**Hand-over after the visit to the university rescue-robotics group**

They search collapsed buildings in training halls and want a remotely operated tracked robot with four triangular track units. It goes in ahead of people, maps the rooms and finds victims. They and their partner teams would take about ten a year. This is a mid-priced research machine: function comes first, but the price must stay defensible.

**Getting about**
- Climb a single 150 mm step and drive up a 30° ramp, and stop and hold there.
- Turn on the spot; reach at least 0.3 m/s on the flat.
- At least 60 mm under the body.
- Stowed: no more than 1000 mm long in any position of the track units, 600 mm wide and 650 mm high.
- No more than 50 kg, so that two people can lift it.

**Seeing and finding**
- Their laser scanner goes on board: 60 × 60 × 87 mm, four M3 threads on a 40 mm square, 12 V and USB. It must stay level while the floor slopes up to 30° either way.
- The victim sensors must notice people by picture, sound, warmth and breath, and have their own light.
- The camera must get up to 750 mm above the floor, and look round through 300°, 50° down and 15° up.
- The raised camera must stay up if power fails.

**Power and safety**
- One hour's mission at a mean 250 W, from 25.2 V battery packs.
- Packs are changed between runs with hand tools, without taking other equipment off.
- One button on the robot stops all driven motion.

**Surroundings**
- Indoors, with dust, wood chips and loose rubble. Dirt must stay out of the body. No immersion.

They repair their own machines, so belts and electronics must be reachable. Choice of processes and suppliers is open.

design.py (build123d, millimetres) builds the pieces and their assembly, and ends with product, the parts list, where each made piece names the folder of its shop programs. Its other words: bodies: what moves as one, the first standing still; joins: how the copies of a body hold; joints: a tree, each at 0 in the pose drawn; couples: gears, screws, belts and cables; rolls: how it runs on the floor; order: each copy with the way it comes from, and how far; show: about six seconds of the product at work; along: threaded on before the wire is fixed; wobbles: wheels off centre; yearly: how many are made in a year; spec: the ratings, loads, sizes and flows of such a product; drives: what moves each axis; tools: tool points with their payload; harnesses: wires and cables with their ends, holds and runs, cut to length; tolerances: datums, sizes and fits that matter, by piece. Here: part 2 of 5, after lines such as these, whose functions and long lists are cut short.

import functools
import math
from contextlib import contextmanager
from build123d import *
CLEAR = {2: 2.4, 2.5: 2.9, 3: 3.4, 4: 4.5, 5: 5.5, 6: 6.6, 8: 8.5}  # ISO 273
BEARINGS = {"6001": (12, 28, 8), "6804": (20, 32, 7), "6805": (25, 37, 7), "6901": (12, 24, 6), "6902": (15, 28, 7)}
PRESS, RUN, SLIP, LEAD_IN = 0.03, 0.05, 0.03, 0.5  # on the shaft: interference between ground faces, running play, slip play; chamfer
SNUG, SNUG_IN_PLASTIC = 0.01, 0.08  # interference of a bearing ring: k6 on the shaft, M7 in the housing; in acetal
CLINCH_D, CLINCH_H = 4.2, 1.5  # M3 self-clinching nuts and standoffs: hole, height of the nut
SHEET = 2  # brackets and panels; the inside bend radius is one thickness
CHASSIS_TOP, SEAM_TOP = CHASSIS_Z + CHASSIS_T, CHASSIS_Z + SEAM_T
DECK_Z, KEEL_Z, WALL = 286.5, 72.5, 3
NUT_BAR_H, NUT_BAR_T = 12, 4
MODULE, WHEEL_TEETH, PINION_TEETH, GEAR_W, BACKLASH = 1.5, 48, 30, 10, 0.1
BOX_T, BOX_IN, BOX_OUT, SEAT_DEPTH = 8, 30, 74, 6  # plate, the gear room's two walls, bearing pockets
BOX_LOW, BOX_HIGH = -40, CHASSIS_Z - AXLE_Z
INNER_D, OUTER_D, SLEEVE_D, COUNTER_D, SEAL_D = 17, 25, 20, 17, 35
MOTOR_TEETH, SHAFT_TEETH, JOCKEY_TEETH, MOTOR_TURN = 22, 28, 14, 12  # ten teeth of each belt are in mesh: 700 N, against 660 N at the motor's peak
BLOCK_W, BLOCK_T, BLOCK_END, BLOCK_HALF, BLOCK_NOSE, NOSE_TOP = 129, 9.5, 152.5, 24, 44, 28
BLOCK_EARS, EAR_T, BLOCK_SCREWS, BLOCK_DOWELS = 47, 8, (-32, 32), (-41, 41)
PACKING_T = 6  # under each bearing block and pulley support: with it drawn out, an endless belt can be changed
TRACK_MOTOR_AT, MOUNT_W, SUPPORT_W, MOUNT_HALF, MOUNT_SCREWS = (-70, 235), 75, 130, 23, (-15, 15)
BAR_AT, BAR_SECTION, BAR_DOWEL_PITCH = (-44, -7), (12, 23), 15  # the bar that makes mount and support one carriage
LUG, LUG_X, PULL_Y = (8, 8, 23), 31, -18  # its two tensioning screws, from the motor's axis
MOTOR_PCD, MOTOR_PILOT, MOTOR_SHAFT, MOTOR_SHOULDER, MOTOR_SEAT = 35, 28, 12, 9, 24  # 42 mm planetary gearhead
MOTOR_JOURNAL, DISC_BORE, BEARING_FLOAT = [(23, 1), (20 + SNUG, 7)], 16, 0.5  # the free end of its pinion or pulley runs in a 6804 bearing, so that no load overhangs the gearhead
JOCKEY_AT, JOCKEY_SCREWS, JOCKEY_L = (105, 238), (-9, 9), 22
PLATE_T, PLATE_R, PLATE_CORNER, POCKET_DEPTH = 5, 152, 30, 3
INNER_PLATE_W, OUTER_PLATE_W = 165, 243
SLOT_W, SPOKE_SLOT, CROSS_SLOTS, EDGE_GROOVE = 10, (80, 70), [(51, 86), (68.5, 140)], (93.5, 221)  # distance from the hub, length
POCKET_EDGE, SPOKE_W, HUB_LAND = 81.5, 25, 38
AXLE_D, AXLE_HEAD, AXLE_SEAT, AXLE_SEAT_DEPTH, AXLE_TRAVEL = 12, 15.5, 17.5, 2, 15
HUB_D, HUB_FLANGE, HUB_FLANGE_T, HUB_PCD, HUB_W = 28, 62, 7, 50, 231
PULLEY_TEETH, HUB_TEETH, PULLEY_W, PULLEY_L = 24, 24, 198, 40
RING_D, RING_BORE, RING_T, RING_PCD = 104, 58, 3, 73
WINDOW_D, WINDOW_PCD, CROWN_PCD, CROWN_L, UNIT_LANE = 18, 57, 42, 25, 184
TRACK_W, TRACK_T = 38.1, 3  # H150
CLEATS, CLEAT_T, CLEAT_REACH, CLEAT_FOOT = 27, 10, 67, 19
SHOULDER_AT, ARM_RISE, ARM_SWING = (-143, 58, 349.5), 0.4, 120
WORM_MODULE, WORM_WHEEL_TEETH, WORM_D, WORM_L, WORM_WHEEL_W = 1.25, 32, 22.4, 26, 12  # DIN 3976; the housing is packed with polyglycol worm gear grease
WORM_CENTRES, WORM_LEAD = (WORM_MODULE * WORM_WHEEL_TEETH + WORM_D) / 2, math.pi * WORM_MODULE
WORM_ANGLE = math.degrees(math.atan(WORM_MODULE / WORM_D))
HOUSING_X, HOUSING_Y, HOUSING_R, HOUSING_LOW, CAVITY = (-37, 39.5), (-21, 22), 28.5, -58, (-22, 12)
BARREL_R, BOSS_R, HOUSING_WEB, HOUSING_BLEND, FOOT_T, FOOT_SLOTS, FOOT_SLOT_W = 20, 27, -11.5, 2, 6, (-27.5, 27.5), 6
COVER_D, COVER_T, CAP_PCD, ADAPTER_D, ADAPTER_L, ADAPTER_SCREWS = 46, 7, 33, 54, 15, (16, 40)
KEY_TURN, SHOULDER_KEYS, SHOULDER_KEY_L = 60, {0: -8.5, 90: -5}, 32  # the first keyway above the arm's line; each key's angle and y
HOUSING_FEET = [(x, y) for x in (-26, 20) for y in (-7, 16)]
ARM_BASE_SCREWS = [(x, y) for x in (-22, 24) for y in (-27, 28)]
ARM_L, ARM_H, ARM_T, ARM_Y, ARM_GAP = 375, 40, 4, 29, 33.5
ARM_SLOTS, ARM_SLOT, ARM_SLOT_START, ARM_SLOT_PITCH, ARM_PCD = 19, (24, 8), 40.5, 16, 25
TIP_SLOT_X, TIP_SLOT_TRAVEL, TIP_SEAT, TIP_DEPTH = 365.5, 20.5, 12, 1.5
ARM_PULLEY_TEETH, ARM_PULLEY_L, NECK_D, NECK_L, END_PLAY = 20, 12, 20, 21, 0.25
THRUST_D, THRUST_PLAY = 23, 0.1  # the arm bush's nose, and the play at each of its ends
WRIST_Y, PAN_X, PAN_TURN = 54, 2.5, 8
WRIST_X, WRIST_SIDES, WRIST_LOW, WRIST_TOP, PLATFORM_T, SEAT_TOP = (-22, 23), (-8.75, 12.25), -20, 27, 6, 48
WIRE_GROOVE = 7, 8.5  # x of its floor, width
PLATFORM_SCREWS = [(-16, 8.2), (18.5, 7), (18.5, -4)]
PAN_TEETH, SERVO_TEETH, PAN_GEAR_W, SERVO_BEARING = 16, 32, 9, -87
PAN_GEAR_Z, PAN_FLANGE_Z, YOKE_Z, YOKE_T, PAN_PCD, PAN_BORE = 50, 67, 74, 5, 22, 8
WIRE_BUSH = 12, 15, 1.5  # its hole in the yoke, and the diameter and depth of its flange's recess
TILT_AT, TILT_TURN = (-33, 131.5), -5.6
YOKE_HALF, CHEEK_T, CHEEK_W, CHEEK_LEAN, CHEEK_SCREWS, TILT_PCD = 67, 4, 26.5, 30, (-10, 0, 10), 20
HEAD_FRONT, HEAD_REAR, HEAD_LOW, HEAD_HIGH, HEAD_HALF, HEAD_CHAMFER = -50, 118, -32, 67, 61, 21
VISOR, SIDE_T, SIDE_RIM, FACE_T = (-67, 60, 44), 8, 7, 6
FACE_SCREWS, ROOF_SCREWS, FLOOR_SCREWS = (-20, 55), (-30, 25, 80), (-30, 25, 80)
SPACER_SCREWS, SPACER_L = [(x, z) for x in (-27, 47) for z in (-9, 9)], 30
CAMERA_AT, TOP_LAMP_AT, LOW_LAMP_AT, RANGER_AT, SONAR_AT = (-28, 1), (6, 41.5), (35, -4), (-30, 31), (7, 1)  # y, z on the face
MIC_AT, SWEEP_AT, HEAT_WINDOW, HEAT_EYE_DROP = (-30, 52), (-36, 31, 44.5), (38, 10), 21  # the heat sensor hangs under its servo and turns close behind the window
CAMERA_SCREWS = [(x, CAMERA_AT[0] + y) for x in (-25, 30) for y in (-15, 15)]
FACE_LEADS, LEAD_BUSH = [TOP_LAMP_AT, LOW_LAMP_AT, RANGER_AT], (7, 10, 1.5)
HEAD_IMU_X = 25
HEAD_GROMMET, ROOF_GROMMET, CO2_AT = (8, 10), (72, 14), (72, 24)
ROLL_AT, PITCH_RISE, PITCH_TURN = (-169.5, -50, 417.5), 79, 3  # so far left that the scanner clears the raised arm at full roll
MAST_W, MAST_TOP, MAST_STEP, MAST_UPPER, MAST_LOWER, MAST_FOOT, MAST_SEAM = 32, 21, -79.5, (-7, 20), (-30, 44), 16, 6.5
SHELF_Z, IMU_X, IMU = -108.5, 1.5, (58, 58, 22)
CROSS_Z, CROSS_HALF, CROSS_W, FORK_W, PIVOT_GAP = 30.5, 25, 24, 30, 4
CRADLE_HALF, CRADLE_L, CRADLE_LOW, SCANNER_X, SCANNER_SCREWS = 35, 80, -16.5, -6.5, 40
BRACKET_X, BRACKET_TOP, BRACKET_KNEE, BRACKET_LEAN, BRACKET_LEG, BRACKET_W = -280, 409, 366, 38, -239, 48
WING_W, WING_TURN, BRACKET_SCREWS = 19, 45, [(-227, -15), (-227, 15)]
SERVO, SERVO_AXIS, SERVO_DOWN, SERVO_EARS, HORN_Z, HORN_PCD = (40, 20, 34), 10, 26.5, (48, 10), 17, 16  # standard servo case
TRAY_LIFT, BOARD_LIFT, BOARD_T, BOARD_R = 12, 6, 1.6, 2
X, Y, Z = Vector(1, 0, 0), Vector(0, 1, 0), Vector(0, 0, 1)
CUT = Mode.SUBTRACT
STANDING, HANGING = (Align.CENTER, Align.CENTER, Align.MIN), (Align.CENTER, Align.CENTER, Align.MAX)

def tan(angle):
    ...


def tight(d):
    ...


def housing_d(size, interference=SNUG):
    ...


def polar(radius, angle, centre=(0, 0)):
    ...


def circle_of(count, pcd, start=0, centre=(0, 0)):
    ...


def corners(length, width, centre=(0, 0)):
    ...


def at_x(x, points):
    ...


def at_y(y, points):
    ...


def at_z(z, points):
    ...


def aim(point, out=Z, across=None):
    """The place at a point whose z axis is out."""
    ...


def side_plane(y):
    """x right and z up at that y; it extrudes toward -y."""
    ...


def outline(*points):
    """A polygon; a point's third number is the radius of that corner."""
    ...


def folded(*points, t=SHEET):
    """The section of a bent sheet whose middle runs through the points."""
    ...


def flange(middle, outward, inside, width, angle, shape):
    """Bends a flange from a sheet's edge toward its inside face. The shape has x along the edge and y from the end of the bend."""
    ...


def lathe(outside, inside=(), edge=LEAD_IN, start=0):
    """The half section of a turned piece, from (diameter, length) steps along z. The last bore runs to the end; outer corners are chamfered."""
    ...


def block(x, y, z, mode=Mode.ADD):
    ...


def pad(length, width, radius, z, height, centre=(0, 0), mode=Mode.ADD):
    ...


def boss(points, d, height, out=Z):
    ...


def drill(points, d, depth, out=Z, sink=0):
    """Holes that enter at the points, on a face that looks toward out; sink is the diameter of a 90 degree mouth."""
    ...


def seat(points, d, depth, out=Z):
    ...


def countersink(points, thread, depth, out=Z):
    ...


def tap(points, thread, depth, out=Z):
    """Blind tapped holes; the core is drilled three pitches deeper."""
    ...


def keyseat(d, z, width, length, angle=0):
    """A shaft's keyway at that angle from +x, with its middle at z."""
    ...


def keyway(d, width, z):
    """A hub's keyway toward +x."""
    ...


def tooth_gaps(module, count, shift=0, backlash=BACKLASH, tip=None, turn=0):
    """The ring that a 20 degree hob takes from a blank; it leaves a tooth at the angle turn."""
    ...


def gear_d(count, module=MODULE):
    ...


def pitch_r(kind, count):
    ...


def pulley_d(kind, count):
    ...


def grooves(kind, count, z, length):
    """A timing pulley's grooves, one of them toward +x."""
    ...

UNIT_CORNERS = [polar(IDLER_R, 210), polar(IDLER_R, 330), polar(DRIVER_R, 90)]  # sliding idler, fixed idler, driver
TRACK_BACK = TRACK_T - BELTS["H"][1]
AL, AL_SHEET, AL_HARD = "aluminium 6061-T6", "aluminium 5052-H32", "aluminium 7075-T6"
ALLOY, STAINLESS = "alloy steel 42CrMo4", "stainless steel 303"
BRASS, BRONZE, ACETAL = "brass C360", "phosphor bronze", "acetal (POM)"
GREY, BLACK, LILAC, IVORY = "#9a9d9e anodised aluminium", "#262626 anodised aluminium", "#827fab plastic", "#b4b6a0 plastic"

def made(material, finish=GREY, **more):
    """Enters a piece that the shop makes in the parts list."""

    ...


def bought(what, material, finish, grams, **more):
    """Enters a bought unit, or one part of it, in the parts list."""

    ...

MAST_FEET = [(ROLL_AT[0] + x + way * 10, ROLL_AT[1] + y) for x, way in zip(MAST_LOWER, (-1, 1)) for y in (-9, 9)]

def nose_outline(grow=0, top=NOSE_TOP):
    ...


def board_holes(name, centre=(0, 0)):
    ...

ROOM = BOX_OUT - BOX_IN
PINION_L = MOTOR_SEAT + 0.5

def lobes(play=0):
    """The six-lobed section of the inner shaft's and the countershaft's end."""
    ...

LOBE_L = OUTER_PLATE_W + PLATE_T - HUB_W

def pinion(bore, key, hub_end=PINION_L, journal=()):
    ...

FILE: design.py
@made(ALLOY, "steel")
def make_motor_pinion():
    return pinion(MOTOR_SHAFT, 4, ROOM - 3, MOTOR_JOURNAL)


@made(ALLOY, "steel")
def make_counter_pinion():
    return pinion(COUNTER_D, 5)


@made(STAINLESS, "stainless steel")
def make_shaft_end_disc():
    with BuildPart() as disc:
        revolve(lathe([(15.5, 3.5)], edge=0.3))
        countersink([(0, 0, 3.5)], 4, 3.5)
    return disc.part


@made(AL, "aluminium")
def make_bearing_block():
    length, top = BLOCK_END - BLOCK_W, BOX_HIGH - PACKING_T
    side = [(BLOCK_HALF, -BLOCK_HALF, 20), (BLOCK_HALF, top - EAR_T, 3.2), (BLOCK_EARS, top - EAR_T), (BLOCK_EARS, top)]
    with BuildPart() as housing:
        extrude(outline(*side, *((-x, *rest) for x, *rest in side[::-1])), BLOCK_T)
        extrude(nose_outline(), length)  # fills the tub's notch
        drill([(0, 0, length)], 32, length)
        seat([(0, 0, 0)], housing_d("6805"), BEARINGS["6805"][2], -Z)
        seat([(0, 0, length)], SEAL_D, 7.5)  # DIN 3760 seal
        for row, d in ((BLOCK_SCREWS, CLEAR[5]), (BLOCK_DOWELS, 5)):
            drill([(x, top, BLOCK_T / 2) for x in row], d, EAR_T, Y)
    return housing.part


@made(AL, "aluminium")
def make_block_packing():
    with BuildPart() as packing:
        pad(2 * BLOCK_EARS, BLOCK_T, 1, 0, PACKING_T)
        drill([(x, 0, PACKING_T) for x in BLOCK_SCREWS + BLOCK_DOWELS], CLEAR[5], PACKING_T)
    return packing.part


@made(AL, "aluminium")
def make_support_packing():
    with BuildPart() as packing:
        pad(2 * MOUNT_HALF, BOX_T, 1, 0, PACKING_T)
        drill([(x, 0, PACKING_T) for x in MOUNT_SCREWS], CLEAR[4], PACKING_T)
    return packing.part


MOUNT_LOW, BAR_L, BAR_DOWELS = CHASSIS_TOP - TRACK_MOTOR_AT[1], SUPPORT_W - MOUNT_W - BOX_T, circle_of(2, BAR_DOWEL_PITCH, 90, BAR_AT)


def carriage_cheek(low):
    """A plate about the motor's axis, with its foot at y = low and an arm for the bar."""
    half, tip, (under, over) = MOUNT_HALF, BAR_AT[0] - BAR_SECTION[0] / 2, (BAR_AT[1] + way * BAR_SECTION[1] / 2 for way in (-1, 1))
    extrude(outline((-half, low), (half, low), (half, half, half / 2), (-half, half, half / 2), (tip, over, 2), (tip, under, 2), (-half, under, 5.5)), BOX_T)
    tap([(x, low, BOX_T / 2) for x in MOUNT_SCREWS], 4, PULL_Y - 4.5 - low, -Y)
    tap([(half, PULL_Y, BOX_T / 2)], 3, 11, X)
    drill(at_z(BOX_T, BAR_DOWELS), 4, BOX_T)  # reamed on into the bar, with both cheeks screwed to it and a mandrel through their bores; the three stay a set


@made(AL, "aluminium")
def make_motor_mount():
    with BuildPart() as mount:
        carriage_cheek(MOUNT_LOW)
        countersink([(*BAR_AT, 0)], 4, BOX_T, -Z)
        seat([(0, 0, 0)], MOTOR_PILOT, BOX_T, -Z)
        countersink(at_z(BOX_T, circle_of(4, MOTOR_PCD, 45)), 4, BOX_T)
    return mount.part


@made(AL, "aluminium")
def make_pulley_support():
    with BuildPart() as support:
        carriage_cheek(MOUNT_LOW + PACKING_T)
        countersink([(*BAR_AT, BOX_T)], 4, BOX_T)
        drill([(0, 0, BOX_T)], 28, BOX_T)
        seat([(0, 0, 0)], BEARINGS["6804"][1], SEAT_DEPTH, -Z)  # H7: it slides off its bearing
    return support.part


@made(AL, "aluminium")
def make_carriage_bar():
    with BuildPart() as bar:
        Box(*BAR_SECTION, BAR_L, align=STANDING)
        for z, out in ((0, -Z), (BAR_L, Z)):
            tap([(0, 0, z)], 4, 10, out)
            drill(at_z(z, circle_of(2, BAR_DOWEL_PITCH, 90)), 4, 7, out, 4.6)
    return bar.part


@made(AL, "aluminium")
def make_tension_lug():
    with BuildPart() as lug:
        Box(*LUG, align=STANDING)
        tap([(0, 0, 0)], 4, 11, -Z)
        drill([(LUG[0] / 2, 0, PULL_Y - MOUNT_LOW)], CLEAR[3], LUG[0], X)
    return lug.part


@made(AL, "aluminium")
def make_motor_pulley():
    with BuildPart() as pulley:
        revolve(lathe([(pulley_d("L", MOTOR_TEETH), 44), *MOTOR_JOURNAL], [(MOTOR_SHAFT, PINION_L), DISC_BORE]))
        grooves("L", MOTOR_TEETH, 0, 44)
        drill(at_z(0, circle_of(8, 41, 22.5)), 12, 44, -Z)
        keyway(MOTOR_SHAFT, 4, (0, PINION_L))
    return pulley.part


@made(AL, "aluminium")
def make_jockey_post():
    low = CHASSIS_TOP - JOCKEY_AT[1]
    with BuildPart() as post:
        extrude(outline((-15, low), (15, low), (15, 21, 7.5), (-15, 21, 7.5)), BOX_T)
        tap([(x, low, BOX_T / 2) for x in JOCKEY_SCREWS], 4, 12, -Y)
        pad(CLEAR[6], 31, CLEAR[6] / 2, 0, BOX_T, mode=CUT)  # raising the pin takes up 11 mm of the long belt
    return post.part


JOCKEY_CLIP = JOCKEY_L + 2.1


@made(STAINLESS, "stainless steel")
def make_jockey_pin():
    with BuildPart() as pin:
        revolve(lathe([(20, 1.5), (15, 0.5), (12 - SLIP, JOCKEY_L + 3)], edge=0.3))
        revolve(lathe([(13, 1.1)], [11.5], 0, JOCKEY_CLIP), mode=CUT)  # DIN 471
        tap([(0, 0, 0)], 6, 12, -Z)
    return pin.part


@made(AL, "aluminium")
def make_jockey_pulley():
    bore, width = housing_d("6901"), BEARINGS["6901"][2]
    with BuildPart() as pulley:
        revolve(lathe([(pulley_d("L", JOCKEY_TEETH), JOCKEY_L)], [(bore, width), (20, JOCKEY_L - 2 * width), bore]))
        grooves("L", JOCKEY_TEETH, 0, JOCKEY_L)
    return pulley.part


# ================================================================ Track unit

HUB_SCREWS, RING_SCREWS, CROWN_SCREWS = circle_of(3, HUB_PCD, 90), circle_of(6, RING_PCD), circle_of(3, CROWN_PCD)
PULLEY_WINDOWS = circle_of(6, WINDOW_PCD, 30)
HUB_FLATS = circle_of(3, 76, 90)


def triangle_plate(face, out):
    """The frame plate, with its pockets and axle seats on one face."""
    sunk = Plane.XY.offset(face)
    extrude(outline(*((*p, PLATE_CORNER) for p in circle_of(3, 2 * (PLATE_R + 2 * PLATE_CORNER), 90))), PLATE_T)
    apex = SPOKE_W / 2 / math.cos(math.radians(30))
    reach = (POCKET_EDGE - apex) / tan(30)
    with BuildSketch(mode=Mode.PRIVATE) as field:
        add(outline((0, -apex), (-reach, -POCKET_EDGE, 5), (reach, -POCKET_EDGE, 5)))
        Circle(HUB_LAND, mode=CUT)
        fillet(field.vertices().sort_by(Axis.Y)[-2:], 5)
        with Locations((0, -EDGE_GROOVE[0])):
            SlotOverall(EDGE_GROOVE[1], SLOT_W)
    with BuildSketch(sunk, mode=Mode.PRIVATE) as pockets:
        with PolarLocations(0, 3):
            add(field.sketch)
    extrude(pockets.sketch, POCKET_DEPTH, dir=-out, mode=CUT)
    with BuildSketch(mode=Mode.PRIVATE) as slots:
        with PolarLocations(SPOKE_SLOT[0], 3, 90):
            SlotOverall(SPOKE_SLOT[1], SLOT_W)
        for distance, length in CROSS_SLOTS:
            with PolarLocations(distance, 3, -90):
                SlotOverall(length, SLOT_W, rotation=90)
    extrude(slots.sketch, PLATE_T, mode=CUT)
    for width, travel, depth in ((AXLE_SEAT, AXLE_TRAVEL, AXLE_SEAT_DEPTH), (CLEAR[8], AXLE_TRAVEL - 2, PLATE_T)):
        with BuildSketch(sunk, mode=Mode.PRIVATE) as seats:
            with Locations(Location(UNIT_CORNERS[0], 30), Location(UNIT_CORNERS[2], 90)):  # these two corners slide to tighten the belts
                SlotCenterToCenter(travel, width)
            with Locations(UNIT_CORNERS[1]):
                Circle(width / 2)
        extrude(seats.sketch, depth, dir=-out, mode=CUT)


@made(AL, BLACK)
def make_outer_plate():
    with BuildPart() as plate:
        triangle_plate(PLATE_T, Z)
        drill([(0, 0, PLATE_T)], HUB_D, PLATE_T)
        drill(at_z(PLATE_T, HUB_SCREWS), CLEAR[6], PLATE_T)
        drill(at_z(PLATE_T, HUB_SCREWS), 11.5, AXLE_SEAT_DEPTH)
    return plate.part


@made(AL, BLACK)
def make_inner_plate():
    with BuildPart() as plate:
        triangle_plate(0, -Z)
        drill([(0, 0, PLATE_T)], 33, PLATE_T)
        seat([(0, 0, 0)], BEARINGS["6805"][1], 2, -Z)  # the bearing centres its seat on the plate
        drill(at_z(PLATE_T, HUB_SCREWS), 4, PLATE_T)
    return plate.part


@made(AL, "aluminium")
def make_bearing_seat():
    with BuildPart() as ring:
        revolve(lathe([(HUB_FLANGE, 7)], [(33, 2), housing_d("6805")]))
        countersink(at_z(0, HUB_SCREWS), 4, 7, -Z)
    return ring.part


@made(BRASS, "brass")
def make_hub():
    with BuildPart() as hub:
        revolve(lathe([(HUB_D, LOBE_L - PLATE_T - HUB_FLANGE_T), (HUB_FLANGE, HUB_FLANGE_T), (HUB_D - SLIP, PLATE_T)], [(0, LOBE_L - 1), 20]))
        extrude(outline(*HUB_FLATS), LOBE_L, mode=Mode.INTERSECT)
        extrude(Rot(0, 0, 90) * lobes(), LOBE_L, mode=CUT)
        drill(at_z(LOBE_L - PLATE_T, HUB_SCREWS), 6, HUB_FLANGE_T)
    return hub.part


@made(AL_HARD, "aluminium")
def make_corner_axle():
    start = INNER_PLATE_W + PLATE_T
    length = OUTER_PLATE_W - start
    with BuildPart() as axle:
        revolve(lathe([(AXLE_HEAD, PULLEY_W - start), (AXLE_D - SLIP, OUTER_PLATE_W - PULLEY_W)], edge=0.3))
        tap([(0, 0, 0)], 8, 14, -Z)
        tap([(0, 0, length)], 8, 14)
    return axle.part


@made(AL_HARD, "aluminium")
def make_axle_spacer():
    with BuildPart() as spacer:
        revolve(lathe([(AXLE_HEAD, OUTER_PLATE_W - PULLEY_W - PULLEY_L)], [AXLE_D + 0.2], 0.3))
    return spacer.part


@made(AL_HARD, "aluminium")
def make_distance_tube():  # between a pulley's inner rings, so that the axle screws do not load the balls
    with BuildPart() as tube:
        revolve(lathe([(AXLE_HEAD - 1, PULLEY_L - 2 * BEARINGS["6901"][2])], [AXLE_D + 0.2], 0.3))
    return tube.part


def track_pulley():
    bore, width = housing_d("6901", SNUG_IN_PLASTIC), BEARINGS["6901"][2]
    revolve(lathe([(pulley_d("H", PULLEY_TEETH), PULLEY_L)], [(bore, width), (20, PULLEY_L - 2 * width), bore]))
    grooves("H", PULLEY_TEETH, 0, PULLEY_L)
    drill(at_z(PULLEY_L, PULLEY_WINDOWS), WINDOW_D, PULLEY_L)
    tap(at_z(PULLEY_L, RING_SCREWS), 4, 11)
    tap(at_z(0, RING_SCREWS), 4, 11, -Z)


@made(ACETAL, IVORY)
def make_idler_pulley():
    with BuildPart() as pulley:
        track_pulley()
    return pulley.part


@made(ACETAL, IVORY)
def make_driver_pulley():
    with BuildPart() as pulley:
        track_pulley()
        tap(at_z(0, CROWN_SCREWS), 5, 17, -Z)
    return pulley.part


@made(ACETAL, IVORY)
def make_flange_ring():
    with BuildPart() as ring:
        with BuildSketch():
            Circle(RING_D / 2)
            Circle(RING_BORE / 2, mode=CUT)
            with Locations(*PULLEY_WINDOWS):
                Circle(WINDOW_D / 2, mode=CUT)
        extrude(amount=RING_T)
        countersink(at_z(RING_T, RING_SCREWS), 4, RING_T)
    return ring.part


@made(AL, "aluminium")
def make_corner_pulley():  # the L pulley bolted to the driver
    with BuildPart() as pulley:
        revolve(lathe([(pulley_d("L", HUB_TEETH), CROWN_L - RING_T - 0.5), (RING_BORE - 0.3, RING_T + 0.5)], [(56, CROWN_L - 6), 22]))
        grooves("L", HUB_TEETH, 0, CROWN_L)
        drill(at_z(CROWN_L, CROWN_SCREWS), CLEAR[5], 6)
    return pulley.part


def cleat_section():
    half, foot, height = CLEAT_T / 2, CLEAT_FOOT / 2, CLEAT_REACH - pitch_r("H", PULLEY_TEETH) - TRACK_BACK
    return outline((-foot, 0), (foot, 0), (foot, 1), (half, 1, 4), (half, height, 3), (-half, height, 3), (-half, 1, 4), (-foot, 1))


@made("TPU", "#333333 rubber")
def make_cleat():  # its whole foot is hot-plate welded to the belt's polyurethane back
    with BuildPart() as cleat:
        extrude(cleat_section(), TRACK_W / 2 - 0.4, both=True)
    return cleat.part


# ================================================================ Shoulder and arm

WORM_AXIS = (0, -WORM_CENTRES)  # y, z
WORM_SHOULDERS = (HOUSING_X[0] + 8, HOUSING_X[1] - 9.5)
WORM_TAIL, WORM_SCREW_X, WORM_STUB, WORM_HEXAGON = 50, 45.5, (9, 9), (8, 5)  # an 8 mm socket on the stub winds the arm by hand
FAR_ARM_Y = ARM_Y + ARM_T + ARM_GAP
NECK_Y = ARM_Y + ARM_T + END_PLAY - NECK_L
WHEEL_HUB, SHOULDER_END = (CAVITY[0] + 0.1, CAVITY[1] - 0.1), CAVITY[0] - COVER_T / 2
READER_SCREWS, READER_T, CODE_RING_T, CODE_RING_D = circle_of(3, 30, 30), 4.6, 2, 39  # the shoulder's encoder
LOCK_Y, SHOULDER_LOCKS, WRIST_LOCKS = HOUSING_Y[1] - 5, (Z, -X), ((0, X, WRIST_X[1]), (WRIST_SIDES[1] - 4, -Z, -WRIST_LOW))  # at the wrist: y, way out, distance to the face


def barrel_recess():
    """The side view and the section of what is taken from the housing's near side, between boss, motor flange and foot."""
    far, low, corner, hollow = 60, HOUSING_LOW + FOOT_T, 2.5, 2.75
    with BuildSketch(mode=Mode.PRIVATE) as side:
        add(outline((-far, -far), (34, -far), (34, -34.5), (HOUSING_R, -34.5, HOUSING_BLEND), (HOUSING_R, far), (-far, far)))
        Circle(BOSS_R, mode=CUT)
        offset(amount=-corner)
        offset(amount=corner)
    with BuildSketch(mode=Mode.PRIVATE) as section:
        add(outline((-far, low), (HOUSING_WEB, low), (HOUSING_WEB, far - 10), (-far, far - 10)))
        with Locations(WORM_AXIS):
            Circle(BARREL_R, mode=CUT)
        fillet([v for v in section.vertices() if abs(v.X - HOUSING_WEB) < 0.01 and v.Y < 0], hollow)
    return side.face(), section.face()


@made(AL)
def make_worm_housing():
    (front, rear), (near, far), r = HOUSING_X, HOUSING_Y, HOUSING_R
    side, section = barrel_recess()
    with BuildPart() as recess:
        extrude(Plane.XZ * side, 40, dir=-Y)
        extrude(Plane.YZ * section, 50, both=True, mode=Mode.INTERSECT)
        walls = Plane.XZ * side.outer_wire()
        fillet([e for e in recess.edges() if all(p.Y > near and walls.distance_to((p.X, 0, p.Z)) < 0.01 for p in (e @ 0.3, e @ 0.7)) and abs((e % 0.5).Y) < 0.99], HOUSING_BLEND)
    with BuildPart() as housing:
        extrude(side_plane(far) * outline((front, HOUSING_LOW), (rear, HOUSING_LOW), (rear, -4), (r, -4, 5.5), (r, r, r - 2), (-r, r, r), (-r, -13, 5.5), (front, -13)), far - near)
        add(recess.part, mode=CUT)
        boss([(0, near, 0)], 2 * BOSS_R, near - CAVITY[0] + COVER_T, -Y)
        drill([(0, CAVITY[0], 0)], COVER_D - 1, CAVITY[1] - CAVITY[0], -Y)
        seat([(0, CAVITY[0] - COVER_T, 0)], COVER_D, COVER_T, -Y)
        seat([(0, far, 0)], NECK_D, far, Y)
        for x in FOOT_SLOTS:
            pad(FOOT_SLOT_W, 10, FOOT_SLOT_W / 2, HOUSING_LOW, FOOT_T, (x, near), CUT)
        for x, out in ((front, -X), (rear, X)):  # one bore takes both bearings, between cap and adapter
            seat([(x, *WORM_AXIS)], housing_d("6001"), rear - front, out)
        tap(at_x(front, circle_of(4, CAP_PCD, 45, WORM_AXIS)), 2.5, 7, -X)
        tap(at_x(rear, corners(*ADAPTER_SCREWS, WORM_AXIS)), 4, 10, X)
        tap(at_y(far, READER_SCREWS), 2.5, 6, Y)
        tap(at_z(HOUSING_LOW, HOUSING_FEET), 4, 9, -Z)
        for out in SHOULDER_LOCKS:  # set screws lock the fixed pulley once the wrist is level
            drill([Y * LOCK_Y + out * r], 4, r, out)
            drill([Y * LOCK_Y + out * r], CLEAR[4], 9, out)
    return housing.part


@made(AL)
def make_worm_cap():
    with BuildPart() as cap:
        revolve(lathe([(38, 3)], [(23, 1), WORM_STUB[0] + 0.5], 0))
        drill(at_z(3, circle_of(4, CAP_PCD, 45)), CLEAR[2.5], 3)
    return cap.part


ARM_BASE_T = SHOULDER_AT[2] + HOUSING_LOW - DECK_Z


@made(AL)
def make_arm_base():
    with BuildPart() as base:
        pad(2 * HOUSING_X[1], 70, 3, 0, ARM_BASE_T)
        countersink(at_z(0, HOUSING_FEET), 4, ARM_BASE_T, -Z)
        countersink(at_z(ARM_BASE_T, ARM_BASE_SCREWS), 4, ARM_BASE_T)
    return base.part


@made(AL, "aluminium")
def make_motor_adapter():
    with BuildPart() as adapter:
        revolve(lathe([(housing_d("6001") - SLIP, 1.5), (ADAPTER_D, ADAPTER_L)], [(23, 3), 16], start=-1.5))
        drill(at_z(ADAPTER_L, corners(*ADAPTER_SCREWS)), CLEAR[4], ADAPTER_L)
        drill(at_z(ADAPTER_L, corners(*ADAPTER_SCREWS)), 7.5, 7)
        drill(at_z(-1.5, circle_of(4, 26, 45)), CLEAR[3], ADAPTER_L + 1.5, -Z)  # 32 mm planetary gearhead
        drill(at_z(-1.5, circle_of(4, 26, 45)), 6, 10.5, -Z)
        drill([(0, ADAPTER_D / 2, WORM_SCREW_X - HOUSING_X[1])], 5, ADAPTER_D / 2, Y)  # lets the key reach the worm's set screw
    return adapter.part


WORM_ROOT = WORM_D - 2.5 * WORM_MODULE
WORM_GAP = WORM_LEAD / 2 - 2.5 * WORM_MODULE * tan(20) + 0.15  # width of the groove's floor
WORM_STEPS = [WORM_STUB, (12 + SNUG, 8), (15, -WORM_SHOULDERS[0] - WORM_L / 2), (WORM_D + 2 * WORM_MODULE, WORM_L), (15, WORM_SHOULDERS[1] - WORM_L / 2), (12 + SNUG, WORM_TAIL - WORM_SHOULDERS[1])]


def worm_blank():
    start = HOUSING_X[0] - WORM_STUB[1]
    return lathe(WORM_STEPS, [(0, WORM_TAIL - start - 15), 6], start=start)


def worm_flats():
    return outline(*circle_of(6, WORM_HEXAGON[0] / math.cos(math.pi / 6)))


@made(ALLOY, "steel")
def make_worm():  # one start, right hand, self-locking
    depth = 2.25 * WORM_MODULE + 0.3
    mouth = WORM_GAP / 2 + depth * tan(20)
    section = Plane.XZ * outline((WORM_ROOT / 2, -WORM_GAP / 2), (WORM_ROOT / 2 + depth, -mouth), (WORM_ROOT / 2 + depth, mouth), (WORM_ROOT / 2, WORM_GAP / 2))
    turn = Solid.sweep(section, Edge.make_helix(WORM_LEAD, WORM_LEAD, WORM_D / 2), is_frenet=True)
    with BuildPart() as worm:
        revolve(Rot(0, 0, 40) * worm_blank())
        for k in range(-4, 4):
            add(Pos(0, 0, k * WORM_LEAD) * turn, mode=CUT)
        extrude(Pos(0, 0, HOUSING_X[0] - WORM_STUB[1]) * (Face(Wire.make_circle(WORM_STUB[0])) - worm_flats()), WORM_HEXAGON[1], mode=CUT)
        drill([(6, 0, WORM_SCREW_X)], 3, 6, X)
    return worm.part


@bought("worm wheel, module 1.25, 32 teeth, throated for a one-start right-hand DIN 3976 worm of 22.4, CuSn12 rim on a steel hub, bore 12 with two keyways", "steel", "bronze", 170)
def make_worm_wheel():
    pitch = WORM_MODULE * WORM_WHEEL_TEETH / 2
    floor, mouth = pitch - 1.25 * WORM_MODULE, pitch + 2 * WORM_MODULE
    flank = [(floor, 0.55), (pitch, 1.15), (mouth, 2.5)]
    worm_line = Axis((WORM_CENTRES, 0, 0), Y)
    gap = Solid.revolve(outline(*flank, *((x, -y) for x, y in flank[::-1])).rotate(worm_line, -60), 120, worm_line).rotate(Axis.X, -WORM_ANGLE)
    with BuildPart() as wheel:
        revolve(lathe([(24, -WORM_WHEEL_W / 2 - WHEEL_HUB[0]), (2 * pitch + 3.5, WORM_WHEEL_W), (24, WHEEL_HUB[1] - WORM_WHEEL_W / 2)], [12], 0, WHEEL_HUB[0]))
        Torus(WORM_CENTRES, WORM_D / 2 - WORM_MODULE, mode=CUT)
        with PolarLocations(0, WORM_WHEEL_TEETH, KEY_TURN + ARM_RISE + 90 + 180 / WORM_WHEEL_TEETH):
            add(gap, mode=CUT)
        for angle in SHOULDER_KEYS:
            with Locations(Rot(0, 0, angle)):
                keyway(12, 4, CAVITY)
    return wheel.part


@made(AL, BLACK)
def make_worm_cover():
    with BuildPart() as cover:
        revolve(lathe([(tight(COVER_D), COVER_T)], [24]))
    return cover.part


@made(BRONZE, "bronze")
def make_cover_bush():
    with BuildPart() as bush:
        revolve(lathe([(tight(24), COVER_T)], [20], 0.3))
    return bush.part


def collar_keyway():
    return outline((0, -2, 1.1), (8.5, -2, 1.1), (8.5, 2, 1.1), (0, 2, 1.1))


@made(STAINLESS, "stainless steel")
def make_shoulder_collar():  # the shaft's journal in the cover; the first key's nose turns it
    start = CAVITY[0] - COVER_T
    with BuildPart() as collar:
        revolve(lathe([(20 - RUN, WHEEL_HUB[0] - start)], start=start))
        drill([(0, 0, WHEEL_HUB[0])], 12, WHEEL_HUB[0] - SHOULDER_END)
        countersink([(0, 0, start)], 4, COVER_T, -Z)
        extrude(Pos(0, 0, start) * collar_keyway(), 2 * COVER_T, mode=CUT)
    return collar.part


@made(ALLOY, "steel")
def make_shoulder_shaft():
    waist = NECK_Y + NECK_L + ARM_PULLEY_L + END_PLAY
    with BuildPart() as shaft:
        revolve(lathe([(12 - RUN, waist - SHOULDER_END), (34, 2), (16, FAR_ARM_Y - 9 - waist), (34, 7), (10 - SLIP, ARM_T)], edge=0.3, start=SHOULDER_END))  # the thin flange keeps the belt on its pulley
        for angle, y in SHOULDER_KEYS.items():
            keyseat(12, y, 4, SHOULDER_KEY_L, angle)
        tap([(0, 0, SHOULDER_END)], 4, 8, -Z)
        drill(at_z(FAR_ARM_Y, circle_of(4, ARM_PCD, KEY_TURN)), 4, 7)
    return shaft.part


@made(AL, "aluminium")
def make_arm_pulley():  # fixed in the housing at the shoulder, and in the block at the wrist
    length = NECK_L + ARM_PULLEY_L
    with BuildPart() as pulley:
        revolve(lathe([(NECK_D - RUN, NECK_L), (pulley_d("T5", ARM_PULLEY_TEETH), ARM_PULLEY_L)], [(15, 10), (13, length - 20), 15]))
        grooves("T5", ARM_PULLEY_TEETH, NECK_L, ARM_PULLEY_L)
    return pulley.part


@made(BRONZE, "bronze")
def make_pulley_bush():
    with BuildPart() as bush:
        revolve(lathe([(tight(15), 10)], [12], 0.3))
    return bush.part


@made(BRONZE, "bronze")
def make_arm_bush():  # it bears on the housing and on the fixed pulley, and so keeps the code ring off its readhead
    nose = ARM_Y - CODE_RING_T - HOUSING_Y[1] - THRUST_PLAY
    steps = [(THRUST_D, nose), (28 - SLIP, CODE_RING_T), (tight(24), ARM_T + END_PLAY - THRUST_PLAY)]
    with BuildPart() as bush:
        revolve(lathe(steps, [NECK_D], 0.3, -CODE_RING_T - nose))
    return bush.part


def arm_plate(face, out):
    with BuildSketch(mode=Mode.PRIVATE) as shape:
        with Locations((ARM_L / 2, 0)):
            SlotCenterToCenter(ARM_L, ARM_H)
        with Locations(*[(ARM_SLOT_START + k * ARM_SLOT_PITCH, 0) for k in range(ARM_SLOTS)]):
            SlotOverall(*ARM_SLOT, rotation=90, mode=CUT)
        with Locations((TIP_SLOT_X, 0)):  # the wrist shaft slides here to tighten the belt
            SlotCenterToCenter(TIP_SLOT_TRAVEL, CLEAR[4], mode=CUT)
    extrude(shape.sketch, ARM_T)
    pad(TIP_SLOT_TRAVEL + TIP_SEAT, TIP_SEAT, TIP_SEAT / 2, face, -TIP_DEPTH * out, (TIP_SLOT_X, 0), CUT)


@made(AL)
def make_inner_arm_plate():
    with BuildPart() as plate:
        arm_plate(ARM_T, 1)
        seat([(0, 0, ARM_T)], 24, ARM_T)
    return plate.part


@made(AL)
def make_outer_arm_plate():
    with BuildPart() as plate:
        arm_plate(0, -1)
        drill([(0, 0, ARM_T)], 10, ARM_T)
        countersink(at_z(0, circle_of(4, ARM_PCD)), 4, ARM_T, -Z)
    return plate.part


@made(STAINLESS, "stainless steel")
def make_wrist_shaft():
    with BuildPart() as shaft:
        revolve(lathe([(12 - RUN, ARM_GAP)]))
        tap([(0, 0, 0)], 4, 10, -Z)
        tap([(0, 0, ARM_GAP)], 4, 10)
    return shaft.part


# ================================================================ Wrist and yoke

PLATFORM_TOP = WRIST_TOP + PLATFORM_T
PAN_SERVO_AT = polar(MODULE * (PAN_TEETH + SERVO_TEETH) / 2, SERVO_BEARING, (PAN_X, 0))
EAR_HOLES, HORN_HOLES = corners(*SERVO_EARS, (-SERVO_AXIS, 0)), circle_of(4, HORN_PCD, 45)
CHEEK_LOW = YOKE_Z - TILT_AT[1]
TILT_SCREWS = circle_of(3, TILT_PCD)


def servo_window(place, depth):
    """The opening for a servo whose ears rest at that place."""
    a, b, c, d = corners(SERVO[0] + 1, SERVO[1] + 1, (-SERVO_AXIS, 0))
    extrude(place * outline(*((*p, 2.2) for p in (a, c, d, b))), -depth, mode=CUT)


def placed(place, points):
    return [tuple((place * Pos(*p)).position) for p in points]

@made(AL)
def make_wrist_block():
    (front, rear), (near, far) = WRIST_X, WRIST_SIDES
    with BuildPart() as wrist:
        extrude(side_plane(far) * outline((front, WRIST_TOP), (front, WRIST_LOW, 8), (rear, WRIST_LOW, 8), (rear, WRIST_TOP)), far - near)
        block((front, WIRE_GROOVE[0]), (-WIRE_GROOVE[1] / 2, WIRE_GROOVE[1] / 2), (WRIST_LOW, WRIST_TOP), CUT)  # the head's wires come down here
        seat([(0, near, 0)], NECK_D, far - near, -Y)
        for y, out, face in WRIST_LOCKS:
            drill([Y * y + out * face], 4, face, out)
        tap(at_z(WRIST_TOP, PLATFORM_SCREWS), 3, 8)
    return wrist.part


@made(AL)
def make_wrist_plate():
    rear, far = WRIST_X[1], WRIST_SIDES[1]
    servo = Pos(*PAN_SERVO_AT, PLATFORM_TOP)
    with BuildPart() as plate:
        extrude(Pos(0, 0, WRIST_TOP) * outline((-34, -52, 5), (rear, -52, 5), (rear, far), (WRIST_X[0], far), (-34, 0)), PLATFORM_T)
        pad(23, 23, 7, PLATFORM_TOP, SEAT_TOP - PLATFORM_TOP, (PAN_X, 0))
        seat([(PAN_X, 0, SEAT_TOP)], 15, SEAT_TOP - WRIST_TOP)
        drill([(PAN_X, 0, WRIST_TOP)], 20, PLATFORM_T - 1, -Z)
        servo_window(servo, PLATFORM_T)
        drill(placed(servo, EAR_HOLES), 3, PLATFORM_T)
        countersink(at_z(PLATFORM_TOP, PLATFORM_SCREWS), 3, PLATFORM_T)
    return plate.part


@made(BRONZE, "bronze")
def make_pan_bush():
    with BuildPart() as bush:
        revolve(lathe([(tight(15), SEAT_TOP - PLATFORM_TOP + 1), (20, PAN_GEAR_Z - SEAT_TOP)], [12], 0.3))
    return bush.part


PAN_CLIP_Z, PAN_SCREW_Z = PLATFORM_TOP - 2.2, PAN_FLANGE_Z - 3.5


@made(STAINLESS, "stainless steel")
def make_pan_shaft():  # hollow for the head's wires
    start = PAN_CLIP_Z - 2
    with BuildPart() as shaft:
        revolve(lathe([(12 - RUN, PAN_FLANGE_Z - start), (30, YOKE_Z - PAN_FLANGE_Z)], [PAN_BORE], start=start))
        revolve(lathe([(13, 1.1)], [11.5], 0, PAN_CLIP_Z), mode=CUT)  # DIN 471
        block((5.5, 7), (-4, 4), (PAN_SCREW_Z - 3, PAN_SCREW_Z + 2), CUT)
        drill(at_z(YOKE_Z, circle_of(4, PAN_PCD)), 3, YOKE_Z - PAN_FLANGE_Z)
    return shaft.part


@made(STAINLESS, "stainless steel")
def make_pan_pinion():
    with BuildPart() as gear:
        revolve(lathe([(gear_d(PAN_TEETH), PAN_GEAR_W + 1), (18, PAN_FLANGE_Z - PAN_GEAR_Z - PAN_GEAR_W - 1)], [12], 0.3))
        extrude(tooth_gaps(MODULE, PAN_TEETH, backlash=2 * BACKLASH), PAN_GEAR_W + 1, mode=CUT)
        drill([(9, 0, PAN_SCREW_Z - PAN_GEAR_Z)], 3, 9, X)
    return gear.part


@made(BRASS, "brass")
def make_pan_gear():
    with BuildPart() as gear:
        revolve(lathe([(gear_d(SERVO_TEETH), PAN_GEAR_W)], [(6, 3), 36], 0.3))
        extrude(tooth_gaps(MODULE, SERVO_TEETH), PAN_GEAR_W, mode=CUT)
        countersink(at_z(3, HORN_HOLES), 2.5, 3)
    return gear.part


@made(AL)
def make_yoke_floor():
    with BuildPart() as floor:
        block((-15, 15), (-YOKE_HALF, YOKE_HALF), (0, YOKE_T))
        drill([(0, 0, 0)], WIRE_BUSH[0], YOKE_T, -Z)
        drill([(0, 0, 0)], *WIRE_BUSH[1:], -Z)
        countersink(at_z(YOKE_T, circle_of(4, PAN_PCD, 45)), 3, YOKE_T)
        for way in (-1, 1):
            tap([(x, way * YOKE_HALF, YOKE_T / 2) for x in CHEEK_SCREWS], 2.5, 8, Y * way)
    return floor.part


def liner(hole, recess, depth, wall, bore):
    with BuildPart() as bush:
        revolve(lathe([(recess - 0.2, depth - 0.1), (hole - 0.1, wall - depth + 0.1)], [bore]))
    return bush.part


@made(ACETAL, "black plastic")
def make_wire_bush():  # its flange is shut in between yoke and pan shaft
    return liner(*WIRE_BUSH, YOKE_T, PAN_BORE + 1)


def yoke_cheek():
    down = CHEEK_LEAN - 90
    with BuildSketch(mode=Mode.PRIVATE) as shape:
        with Locations(polar(45, down)):
            SlotCenterToCenter(90, CHEEK_W, rotation=down)
        with Locations(polar(37, down)):
            SlotCenterToCenter(27.5, 10, rotation=down, mode=CUT)
        split(bisect_by=Plane.ZX.offset(CHEEK_LOW))
    extrude(shape.sketch, CHEEK_T)
    drill([(x - TILT_AT[0], CHEEK_LOW + YOKE_T / 2, CHEEK_T) for x in CHEEK_SCREWS], CLEAR[2.5], CHEEK_T)


@made(AL)
def make_bush_cheek():
    with BuildPart() as cheek:
        yoke_cheek()
        seat([(0, 0, 0)], 14, CHEEK_T, -Z)
    return cheek.part


@made(AL)
def make_drive_cheek():
    with BuildPart() as cheek:
        yoke_cheek()
        seat([(0, 0, 0)], 10, CHEEK_T, -Z)
        drill(at_z(CHEEK_T, TILT_SCREWS), CLEAR[2.5], CHEEK_T)
    return cheek.part


@made(BRONZE, "bronze")
def make_tilt_bush():
    with BuildPart() as bush:
        revolve(lathe([(18, 1), (tight(14), CHEEK_T)], [10], 0.3, -1))
    return bush.part


@made(STAINLESS, "stainless steel")
def make_tilt_pin():
    with BuildPart() as pin:
        revolve(lathe([(tight(10), SIDE_T), (16, YOKE_HALF - HEAD_HALF - 1.1), (10 - RUN, CHEEK_T + 1.1)]))
    return pin.part


TILT_SERVO_Y = HEAD_HALF - SHEET - SPACER_L
TONGUE_Y, TONGUE_W, TONGUE_L = TILT_SERVO_Y + HORN_Z + 1.5, 4, 5.5


@made(STAINLESS, "stainless steel")
def make_tilt_shaft():
    with BuildPart() as shaft:
        revolve(lathe([(10 - RUN, HEAD_HALF + 1.1 - TONGUE_Y), (26, YOKE_HALF - HEAD_HALF - 1.1), (10 - SLIP, CHEEK_T)], start=TONGUE_Y))
        for way in (-1, 1):
            block((-6, 6), (way * (TONGUE_W - RUN) / 2, way * 6), (TONGUE_Y, TONGUE_Y + TONGUE_L), CUT)
        drill(at_z(YOKE_HALF, TILT_SCREWS), 2.5, 5)
    return shaft.part


@made(ACETAL, "white plastic")
def make_tilt_coupler():  # its slot lets the shaft lie off the servo's axis
    with BuildPart() as coupler:
        boss([(0, 0, 0)], 26, 6.5)
        pad(15, TONGUE_W, TONGUE_W / 2, 0, 6.5, mode=CUT)
        countersink(at_z(6.5, HORN_HOLES), 2.5, 6.5)
    return coupler.part


# ================================================================ Head

HEAD_IN, FACE_BACK, RIM_SCREW_Y = HEAD_HALF - SIDE_T, HEAD_FRONT + FACE_T, HEAD_HALF - SIDE_T / 2
FACE_SIDE_SCREWS = [(HEAD_FRONT + FACE_T / 2, z) for z in FACE_SCREWS]
LAMP_PCD, RANGER_SCREWS = 15, circle_of(2, 37, 0, RANGER_AT)
SONAR_HOLES = [(-7, 22), (7, -22)]
SWEEP_LUGS = [(-22.5, -10.5), (11.5, -10.5)]  # x and z about the small servo
SWEEP_SCREWS = [(SWEEP_AT[1] + x, SWEEP_AT[2] - z) for x, z in SWEEP_LUGS]
IMU_HOLES = circle_of(2, 46, 90)
LOW_CHAMFER = aim((HEAD_REAR - HEAD_CHAMFER / 2, 0, HEAD_LOW + HEAD_CHAMFER / 2), (X - Z).normalized())
HIGH_CHAMFER = aim((HEAD_REAR - HEAD_CHAMFER / 2, 0, HEAD_HIGH - HEAD_CHAMFER / 2), (X + Z).normalized())


def head_back(inset):
    """The four rear corners of the head's side view, from the floor up."""
    rear, low, high, cut = HEAD_REAR - inset, HEAD_LOW + inset, HEAD_HIGH - inset, HEAD_CHAMFER - inset * (1 - tan(22.5))
    return [(rear - cut, low), (rear, low + cut), (rear, high - cut), (rear - cut, high)]


def head_side(face, out):
    """A side panel whose outside is at z = face."""
    low, high, rim = HEAD_LOW + SHEET, HEAD_HIGH - SHEET, SHEET + SIDE_RIM
    extrude(outline((HEAD_FRONT, low), *((*p, SHEET + 0.5) for p in head_back(SHEET)), (VISOR[0], high), VISOR[:2], (HEAD_FRONT, VISOR[2], 5.5)), SIDE_T)
    with BuildSketch(Plane.XY.offset(face - out.Z * SHEET), mode=Mode.PRIVATE) as pocket:
        add(outline(*((*p, 5.5) for p in [(FACE_BACK + 2, HEAD_LOW + rim), *head_back(rim), (FACE_BACK + 2, HEAD_HIGH - rim)])))
        Circle(11, mode=CUT)
    extrude(pocket.sketch, SIDE_T, dir=-out, mode=CUT)
    drill(at_z(SIDE_T, FACE_SIDE_SCREWS), CLEAR[2.5], SIDE_T)
    drill([(x, high, SIDE_T / 2) for x in ROOF_SCREWS], 2.5, SIDE_RIM, Y)
    drill([(x, low, SIDE_T / 2) for x in FLOOR_SCREWS], 2.5, SIDE_RIM, -Y)


@made(AL)
def make_left_head_panel():
    with BuildPart() as panel:
        head_side(SIDE_T, Z)
        seat([(0, 0, SIDE_T)], 10, SIDE_T)
    return panel.part


@made(AL)
def make_right_head_panel():
    with BuildPart() as panel:
        head_side(0, -Z)
        seat([(0, 0, 0)], 14, SIDE_T, -Z)
        drill(at_z(SHEET, SPACER_SCREWS), CLEAR[3], SHEET)
    return panel.part


@made(AL_SHEET)
def make_head_roof():
    with BuildPart() as roof:
        block((VISOR[0], HEAD_REAR - HEAD_CHAMFER + 1), (-HEAD_HALF, HEAD_HALF), (0, SHEET))
        countersink([(x, way * RIM_SCREW_Y, SHEET) for x in ROOF_SCREWS for way in (-1, 1)], 2.5, SHEET)
        drill([(HEAD_IMU_X + x, y, SHEET) for x, y in IMU_HOLES], CLEAR[3], SHEET)
        drill([(*ROOF_GROMMET, SHEET)], 12, SHEET)
    return roof.part


HEAD_FLOOR_SCREWS = [(x, way * RIM_SCREW_Y) for x in FLOOR_SCREWS for way in (-1, 1)]
HEAD_BOARD = aim((HEAD_REAR - SHEET - BOARD_LIFT, 0, (HEAD_LOW + HEAD_HIGH) / 2), -X, Z)


@made(AL_SHEET)
def make_head_floor():
    *back, top = head_back(SHEET / 2)
    with BuildPart() as floor:
        extrude(Plane.XZ * folded((HEAD_FRONT, HEAD_LOW + SHEET / 2), *back, (top[0] + 1.8, top[1] - 1.8)), HEAD_HALF, both=True)
        countersink(at_z(HEAD_LOW, HEAD_FLOOR_SCREWS + CAMERA_SCREWS + circle_of(2, 40, 90, CO2_AT)), 2.5, SHEET, -Z)
        countersink(placed(HEAD_BOARD, at_z(-BOARD_LIFT - SHEET, board_holes("Head board"))), 2.5, SHEET, X)
        drill([(*HEAD_GROMMET, HEAD_LOW)], 12, SHEET, -Z)
        drill([LOW_CHAMFER.position], 14, SHEET, LOW_CHAMFER.z_axis.direction)  # air comes in for the CO2 sensor
        drill([HIGH_CHAMFER.position], 6, SHEET, HIGH_CHAMFER.z_axis.direction)  # and leaves
    return floor.part


@made(AL, BLACK)
def make_head_face():
    """Its x and y are the head's y and z; z = 0 is the outside."""
    with BuildPart() as face:
        block((-HEAD_IN, HEAD_IN), (HEAD_LOW + SHEET, HEAD_HIGH - SHEET), (0, FACE_T))
        drill([(*CAMERA_AT, FACE_T)], 40, FACE_T)
        drill([(*CAMERA_AT, FACE_T)], 44, SHEET)
        drill(at_z(FACE_T, circle_of(2, 23, 90, SONAR_AT)), 16.5, FACE_T)
        drill(at_z(0, FACE_LEADS), LEAD_BUSH[0], FACE_T, -Z)
        drill(at_z(0, FACE_LEADS), *LEAD_BUSH[1:], -Z)
        drill(at_z(FACE_T, circle_of(2, LAMP_PCD, 0, TOP_LAMP_AT) + circle_of(2, LAMP_PCD, 0, LOW_LAMP_AT)), CLEAR[2.5], FACE_T)
        drill(at_z(FACE_T, RANGER_SCREWS + SWEEP_SCREWS + [(SONAR_AT[0] + y, SONAR_AT[1] + z) for y, z in SONAR_HOLES]), 2.5, FACE_T)
        drill([(*MIC_AT, FACE_T)], 3.5, FACE_T)
        drill([(*MIC_AT, FACE_T)], 9.7, 4.5)
        pad(*HEAT_WINDOW, HEAT_WINDOW[1] / 2, 0, FACE_T, (SWEEP_AT[1], SWEEP_AT[2] - HEAT_EYE_DROP), CUT)
        for way in (-1, 1):
            tap([(way * HEAD_IN, z, FACE_T / 2) for z in FACE_SCREWS], 2.5, 5, X * way)
    return face.part


@made(ACETAL, "black plastic")
def make_lead_bush():  # its flange is shut in under a lamp or the ranger
    return liner(*LEAD_BUSH, FACE_T, 4)


@made(AL_SHEET, "aluminium")
def make_tilt_plate():  # about the servo's axis
    with BuildPart() as plate:
        pad(82, 28, 3, -SHEET, SHEET, (-SERVO_AXIS, 0))
        servo_window(Location(), SHEET)
        drill(at_z(0, EAR_HOLES), CLEAR[3], SHEET)
        drill([(-x, z, 0) for x, z in SPACER_SCREWS], CLEAR[3], SHEET)
    return plate.part


@made("acrylic", "clear")
def make_camera_window():
    with BuildPart() as pane:
        boss([(0, 0, 0)], 43.7, SHEET)
    return pane.part


@made(ACETAL, "black plastic")
def make_camera_seat():
    with BuildPart() as shim:
        pad(70, 44, 4, 0, 6, (2.5, CAMERA_AT[0]))
        pad(36, 26, 4, 0, 6, (2.5, CAMERA_AT[0]), CUT)
        drill(at_z(6, CAMERA_SCREWS), CLEAR[2.5], 6)
    return shim.part


TOP_LAMP_L, LOW_LAMP_L, LAMP_DEPTH = 29, 26.5, 17


def lamp_seat(steps, vents, vent_d, vent_back):
    length = sum(l for _, l in steps)
    revolve(lathe(steps, [(7, length - LAMP_DEPTH), (20.5, LAMP_DEPTH - SHEET), 22.5], 0.3))
    tap(at_z(0, circle_of(2, LAMP_PCD)), 2.5, 6, -Z)
    for x, y in circle_of(vents, 2, 180 / vents):
        drill([(x * steps[-1][0] / 2, y * steps[-1][0] / 2, length - vent_back)], vent_d, 7, Vector(x, y, 0))


@made(AL, "aluminium")
def make_upper_lamp_seat():
    with BuildPart() as lamp:
        lamp_seat([(24, 6), (30, TOP_LAMP_L - 6)], 6, 9, 11)
    return lamp.part


@made(AL, "aluminium")
def make_lower_lamp_seat():
    with BuildPart() as lamp:
        lamp_seat([(30, 2), (35, 2.5), (28, 3.5), (35, 3), (25, LOW_LAMP_L - 11)], 10, 4, 10)
    return lamp.part


@made("acrylic", "clear")
def make_lamp_cover():
    with BuildPart() as pane:
        boss([(0, 0, 0)], 22.3, SHEET)
    return pane.part


MICRO_EARS = [(-19.5, 0), (8.5, 0)]


@made("PA12", "black plastic")
def make_sweep_seat():  # about the small servo's axis
    wall = FACE_BACK - SWEEP_AT[0]
    with BuildPart() as shelf:
        block((-26, 15), (wall, 9), (-5, 0))
        for x, z in SWEEP_LUGS:
            block((x - 3.5, x + 3.5), (wall, wall + 3), (z - 4, 0))
        block((-17.2, 6.2), (-6.4, 6.4), (-5, 0), CUT)
        drill(at_z(0, MICRO_EARS), 1.7, 5)  # pilots for 2.2 tapping screws
        drill(at_y(wall, SWEEP_LUGS), CLEAR[2.5], 3, -Y)
    return shelf.part


# ================================================================ Scanner mast, gimbal and front bracket

MAST_LOW = DECK_Z - ROLL_AT[2]
ROLL_SERVO = aim((MAST_UPPER[0] - SHEET / 2, 0, 0), -X, Z)
PITCH_SERVO = aim((0, -CRADLE_HALF - HORN_Z, PITCH_RISE), Y, Z)
SHELF_SCREWS = [(y, SHELF_Z - 10) for y in (-10, 10)]
FORK_Y, FORK_SCREWS = CRADLE_HALF + PIVOT_GAP, [(-8, 28), (8, 28)]


def mast_half(upper, lower, way):
    """The mast carries the scanner through jolts of 3 g; it is no handle."""
    foot = MAST_LOW + SHEET / 2
    extrude(Plane.XZ * folded((lower + way * MAST_FOOT, foot), (lower, foot), (lower, MAST_STEP), (upper, MAST_STEP), (upper, MAST_TOP), (MAST_SEAM, MAST_TOP)), MAST_W / 2, both=True)
    drill([(x - ROLL_AT[0], y - ROLL_AT[1], MAST_LOW + SHEET) for x, y in MAST_FEET if (x - ROLL_AT[0]) * way > 0], CLEAR[4], SHEET)
    drill(at_x(lower + SHEET / 2, SHELF_SCREWS), CLEAR[3], SHEET, X)


@made(AL_SHEET)
def make_mast_front():  # no brake reaches into the narrow arch, so two halves are TIG welded at its crown
    with BuildPart() as half:
        mast_half(MAST_UPPER[0], MAST_LOWER[0], -1)
        servo_window(ROLL_SERVO, SHEET)
        drill(placed(ROLL_SERVO, EAR_HOLES), CLEAR[3], SHEET, -X)
    return half.part


@made(AL_SHEET)
def make_mast_rear():
    with BuildPart() as half:
        mast_half(MAST_UPPER[1], MAST_LOWER[1], 1)
        drill([(MAST_UPPER[1] + SHEET / 2, 0, 0)], CLINCH_D, SHEET, X)
    return half.part


@made(AL_SHEET, "aluminium")
def make_servo_nut_bar():  # no spanner has room in the arch
    with BuildPart() as bar:
        pad(7, SERVO_EARS[1] + 8, 1.5, 0, NUT_BAR_T)
        drill(at_z(NUT_BAR_T, circle_of(2, SERVO_EARS[1], 90)), 3, NUT_BAR_T)
    return bar.part


@made(AL_SHEET)
def make_mast_shelf():
    front, rear = MAST_LOWER[0] + SHEET, MAST_LOWER[1] - SHEET
    with BuildPart() as shelf:
        extrude(Plane.XZ * folded((front, SHELF_Z - 15), (front, SHELF_Z - 1), (rear, SHELF_Z - 1), (rear, SHELF_Z - 15)), IMU[1] / 2, both=True)
        for x in (front, rear):
            drill(at_x(x + SHEET / 2, SHELF_SCREWS), CLINCH_D, SHEET, X)
        drill([(IMU_X + y, x, SHELF_Z) for x, y in IMU_HOLES], CLEAR[3], SHEET)
    return shelf.part


def tongue(width, length, radius):
    return outline((-width / 2, 0), (width / 2, 0), (width / 2, length, radius), (-width / 2, length, radius))


@made(AL_SHEET)
def make_gimbal_cross():
    near, half, top = PITCH_SERVO.position.Y + SHEET, CROSS_HALF - SHEET, CROSS_Z + SHEET
    with BuildPart() as cross:
        block((-half, half), (-CROSS_W / 2, CROSS_W / 2), (CROSS_Z, top))
        block((-FORK_W / 2, FORK_W / 2), (near, FORK_Y - SHEET), (CROSS_Z, top))
        for way in (-1, 1):
            flange((way * half, 0, CROSS_Z), X * way, -Z, CROSS_W, 90, tongue(CROSS_W, CROSS_Z - SHEET + CROSS_W / 2, CROSS_W / 2))
        flange((0, near, top), -Y, Z, FORK_W, 90, tongue(FORK_W, PITCH_RISE + 19 - top - SHEET, 8))
        servo_window(PITCH_SERVO, SHEET)
        drill(placed(PITCH_SERVO, EAR_HOLES), CLEAR[3], SHEET, Y)
        countersink(at_x(-CROSS_HALF - SHEET, HORN_HOLES), 2.5, SHEET, -X)
        drill([(CROSS_HALF + SHEET, 0, 0)], 6, SHEET, X)
        drill(at_z(top, FORK_SCREWS), CLEAR[3], SHEET)
    return cross.part


@made(AL_SHEET)
def make_gimbal_cheek():
    low = CROSS_Z + SHEET
    with BuildPart() as cheek:
        block((-FORK_W / 2, FORK_W / 2), (20, FORK_Y - SHEET), (low, low + SHEET))
        flange((0, FORK_Y - SHEET, low + SHEET), Y, Z, FORK_W, 90, tongue(FORK_W, PITCH_RISE + FORK_W / 2 - low - 2 * SHEET, FORK_W / 2))
        drill([(0, FORK_Y + SHEET, PITCH_RISE)], 6, SHEET, Y)
        drill(at_z(low + SHEET, FORK_SCREWS), CLINCH_D, SHEET)
    return cheek.part


@made(AL_SHEET)
def make_scanner_cradle():
    half, floor = CRADLE_L / 2, CRADLE_LOW + SHEET
    axis = -floor - SHEET  # height of the pitch axis on a side
    side = outline((-half, 0), (half, 0), (half - 7, 7.5, 1), (12, 7.5, 6), (12, axis + 13, 12), (-12, axis + 13, 12), (-12, 7.5, 6), (7 - half, 7.5, 1))
    with BuildPart() as cradle:
        block((-half, half), (2 * SHEET - CRADLE_HALF, CRADLE_HALF - 2 * SHEET), (CRADLE_LOW, floor))
        for way in (-1, 1):
            flange((0, way * (CRADLE_HALF - 2 * SHEET), floor), Y * way, Z, CRADLE_L, 90, side)
        countersink(at_y(SHEET - CRADLE_HALF, HORN_HOLES), 2.5, SHEET, Y)
        drill(at_y(CRADLE_HALF, HORN_HOLES), 6, SHEET, Y)  # the key passes here to the horn's screws
        drill([(0, CRADLE_HALF, 0)], CLINCH_D, SHEET, Y)
        drill(at_z(floor, corners(SCANNER_SCREWS, SCANNER_SCREWS, (SCANNER_X, 0))), CLEAR[3], SHEET)
    return cradle.part


PIVOT_L, PIVOT_HEAD = PIVOT_GAP - CLINCH_H + SHEET + 0.7, 1.3  # the end play outlasts the scatter of the bends


@made("steel C45", "blackened steel")
def make_pivot_bush():
    with BuildPart() as bush:
        revolve(lathe([(6 - 2 * RUN, PIVOT_L), (8.5, PIVOT_HEAD)], [3.1], 0.3))
    return bush.part


BRACKET_SLOPE = Vector(*at_y(0, [polar(1, BRACKET_LEAN - 90)])[0])
BRACKET_FACES = [(Z, X, 36, 15), (BRACKET_SLOPE, BRACKET_SLOPE.cross(Y), 44, 22)]  # way from the knee, inward, wing length, distance to the sensor's eye
EYE_HOLES = [(-8, 0), (18, 0)]


def eye_places():
    """Where the six heat sensors sit on the bracket's inside: z inward, x away from the knee."""
    places = []
    for along, inward, _, eye in BRACKET_FACES:
        centre = aim(Vector(BRACKET_X, 0, BRACKET_KNEE) + inward * (SHEET / 2) + along * eye, inward, along)
        wing = lambda way: centre * Pos(0, way * BRACKET_W / 2, SHEET) * Rot(way * WING_TURN, 0, 0) * Pos(0, way * WING_W / 2, -SHEET)
        places += sorted([wing(-1), centre, wing(1)], key=lambda place: place.position.Y)
    return places
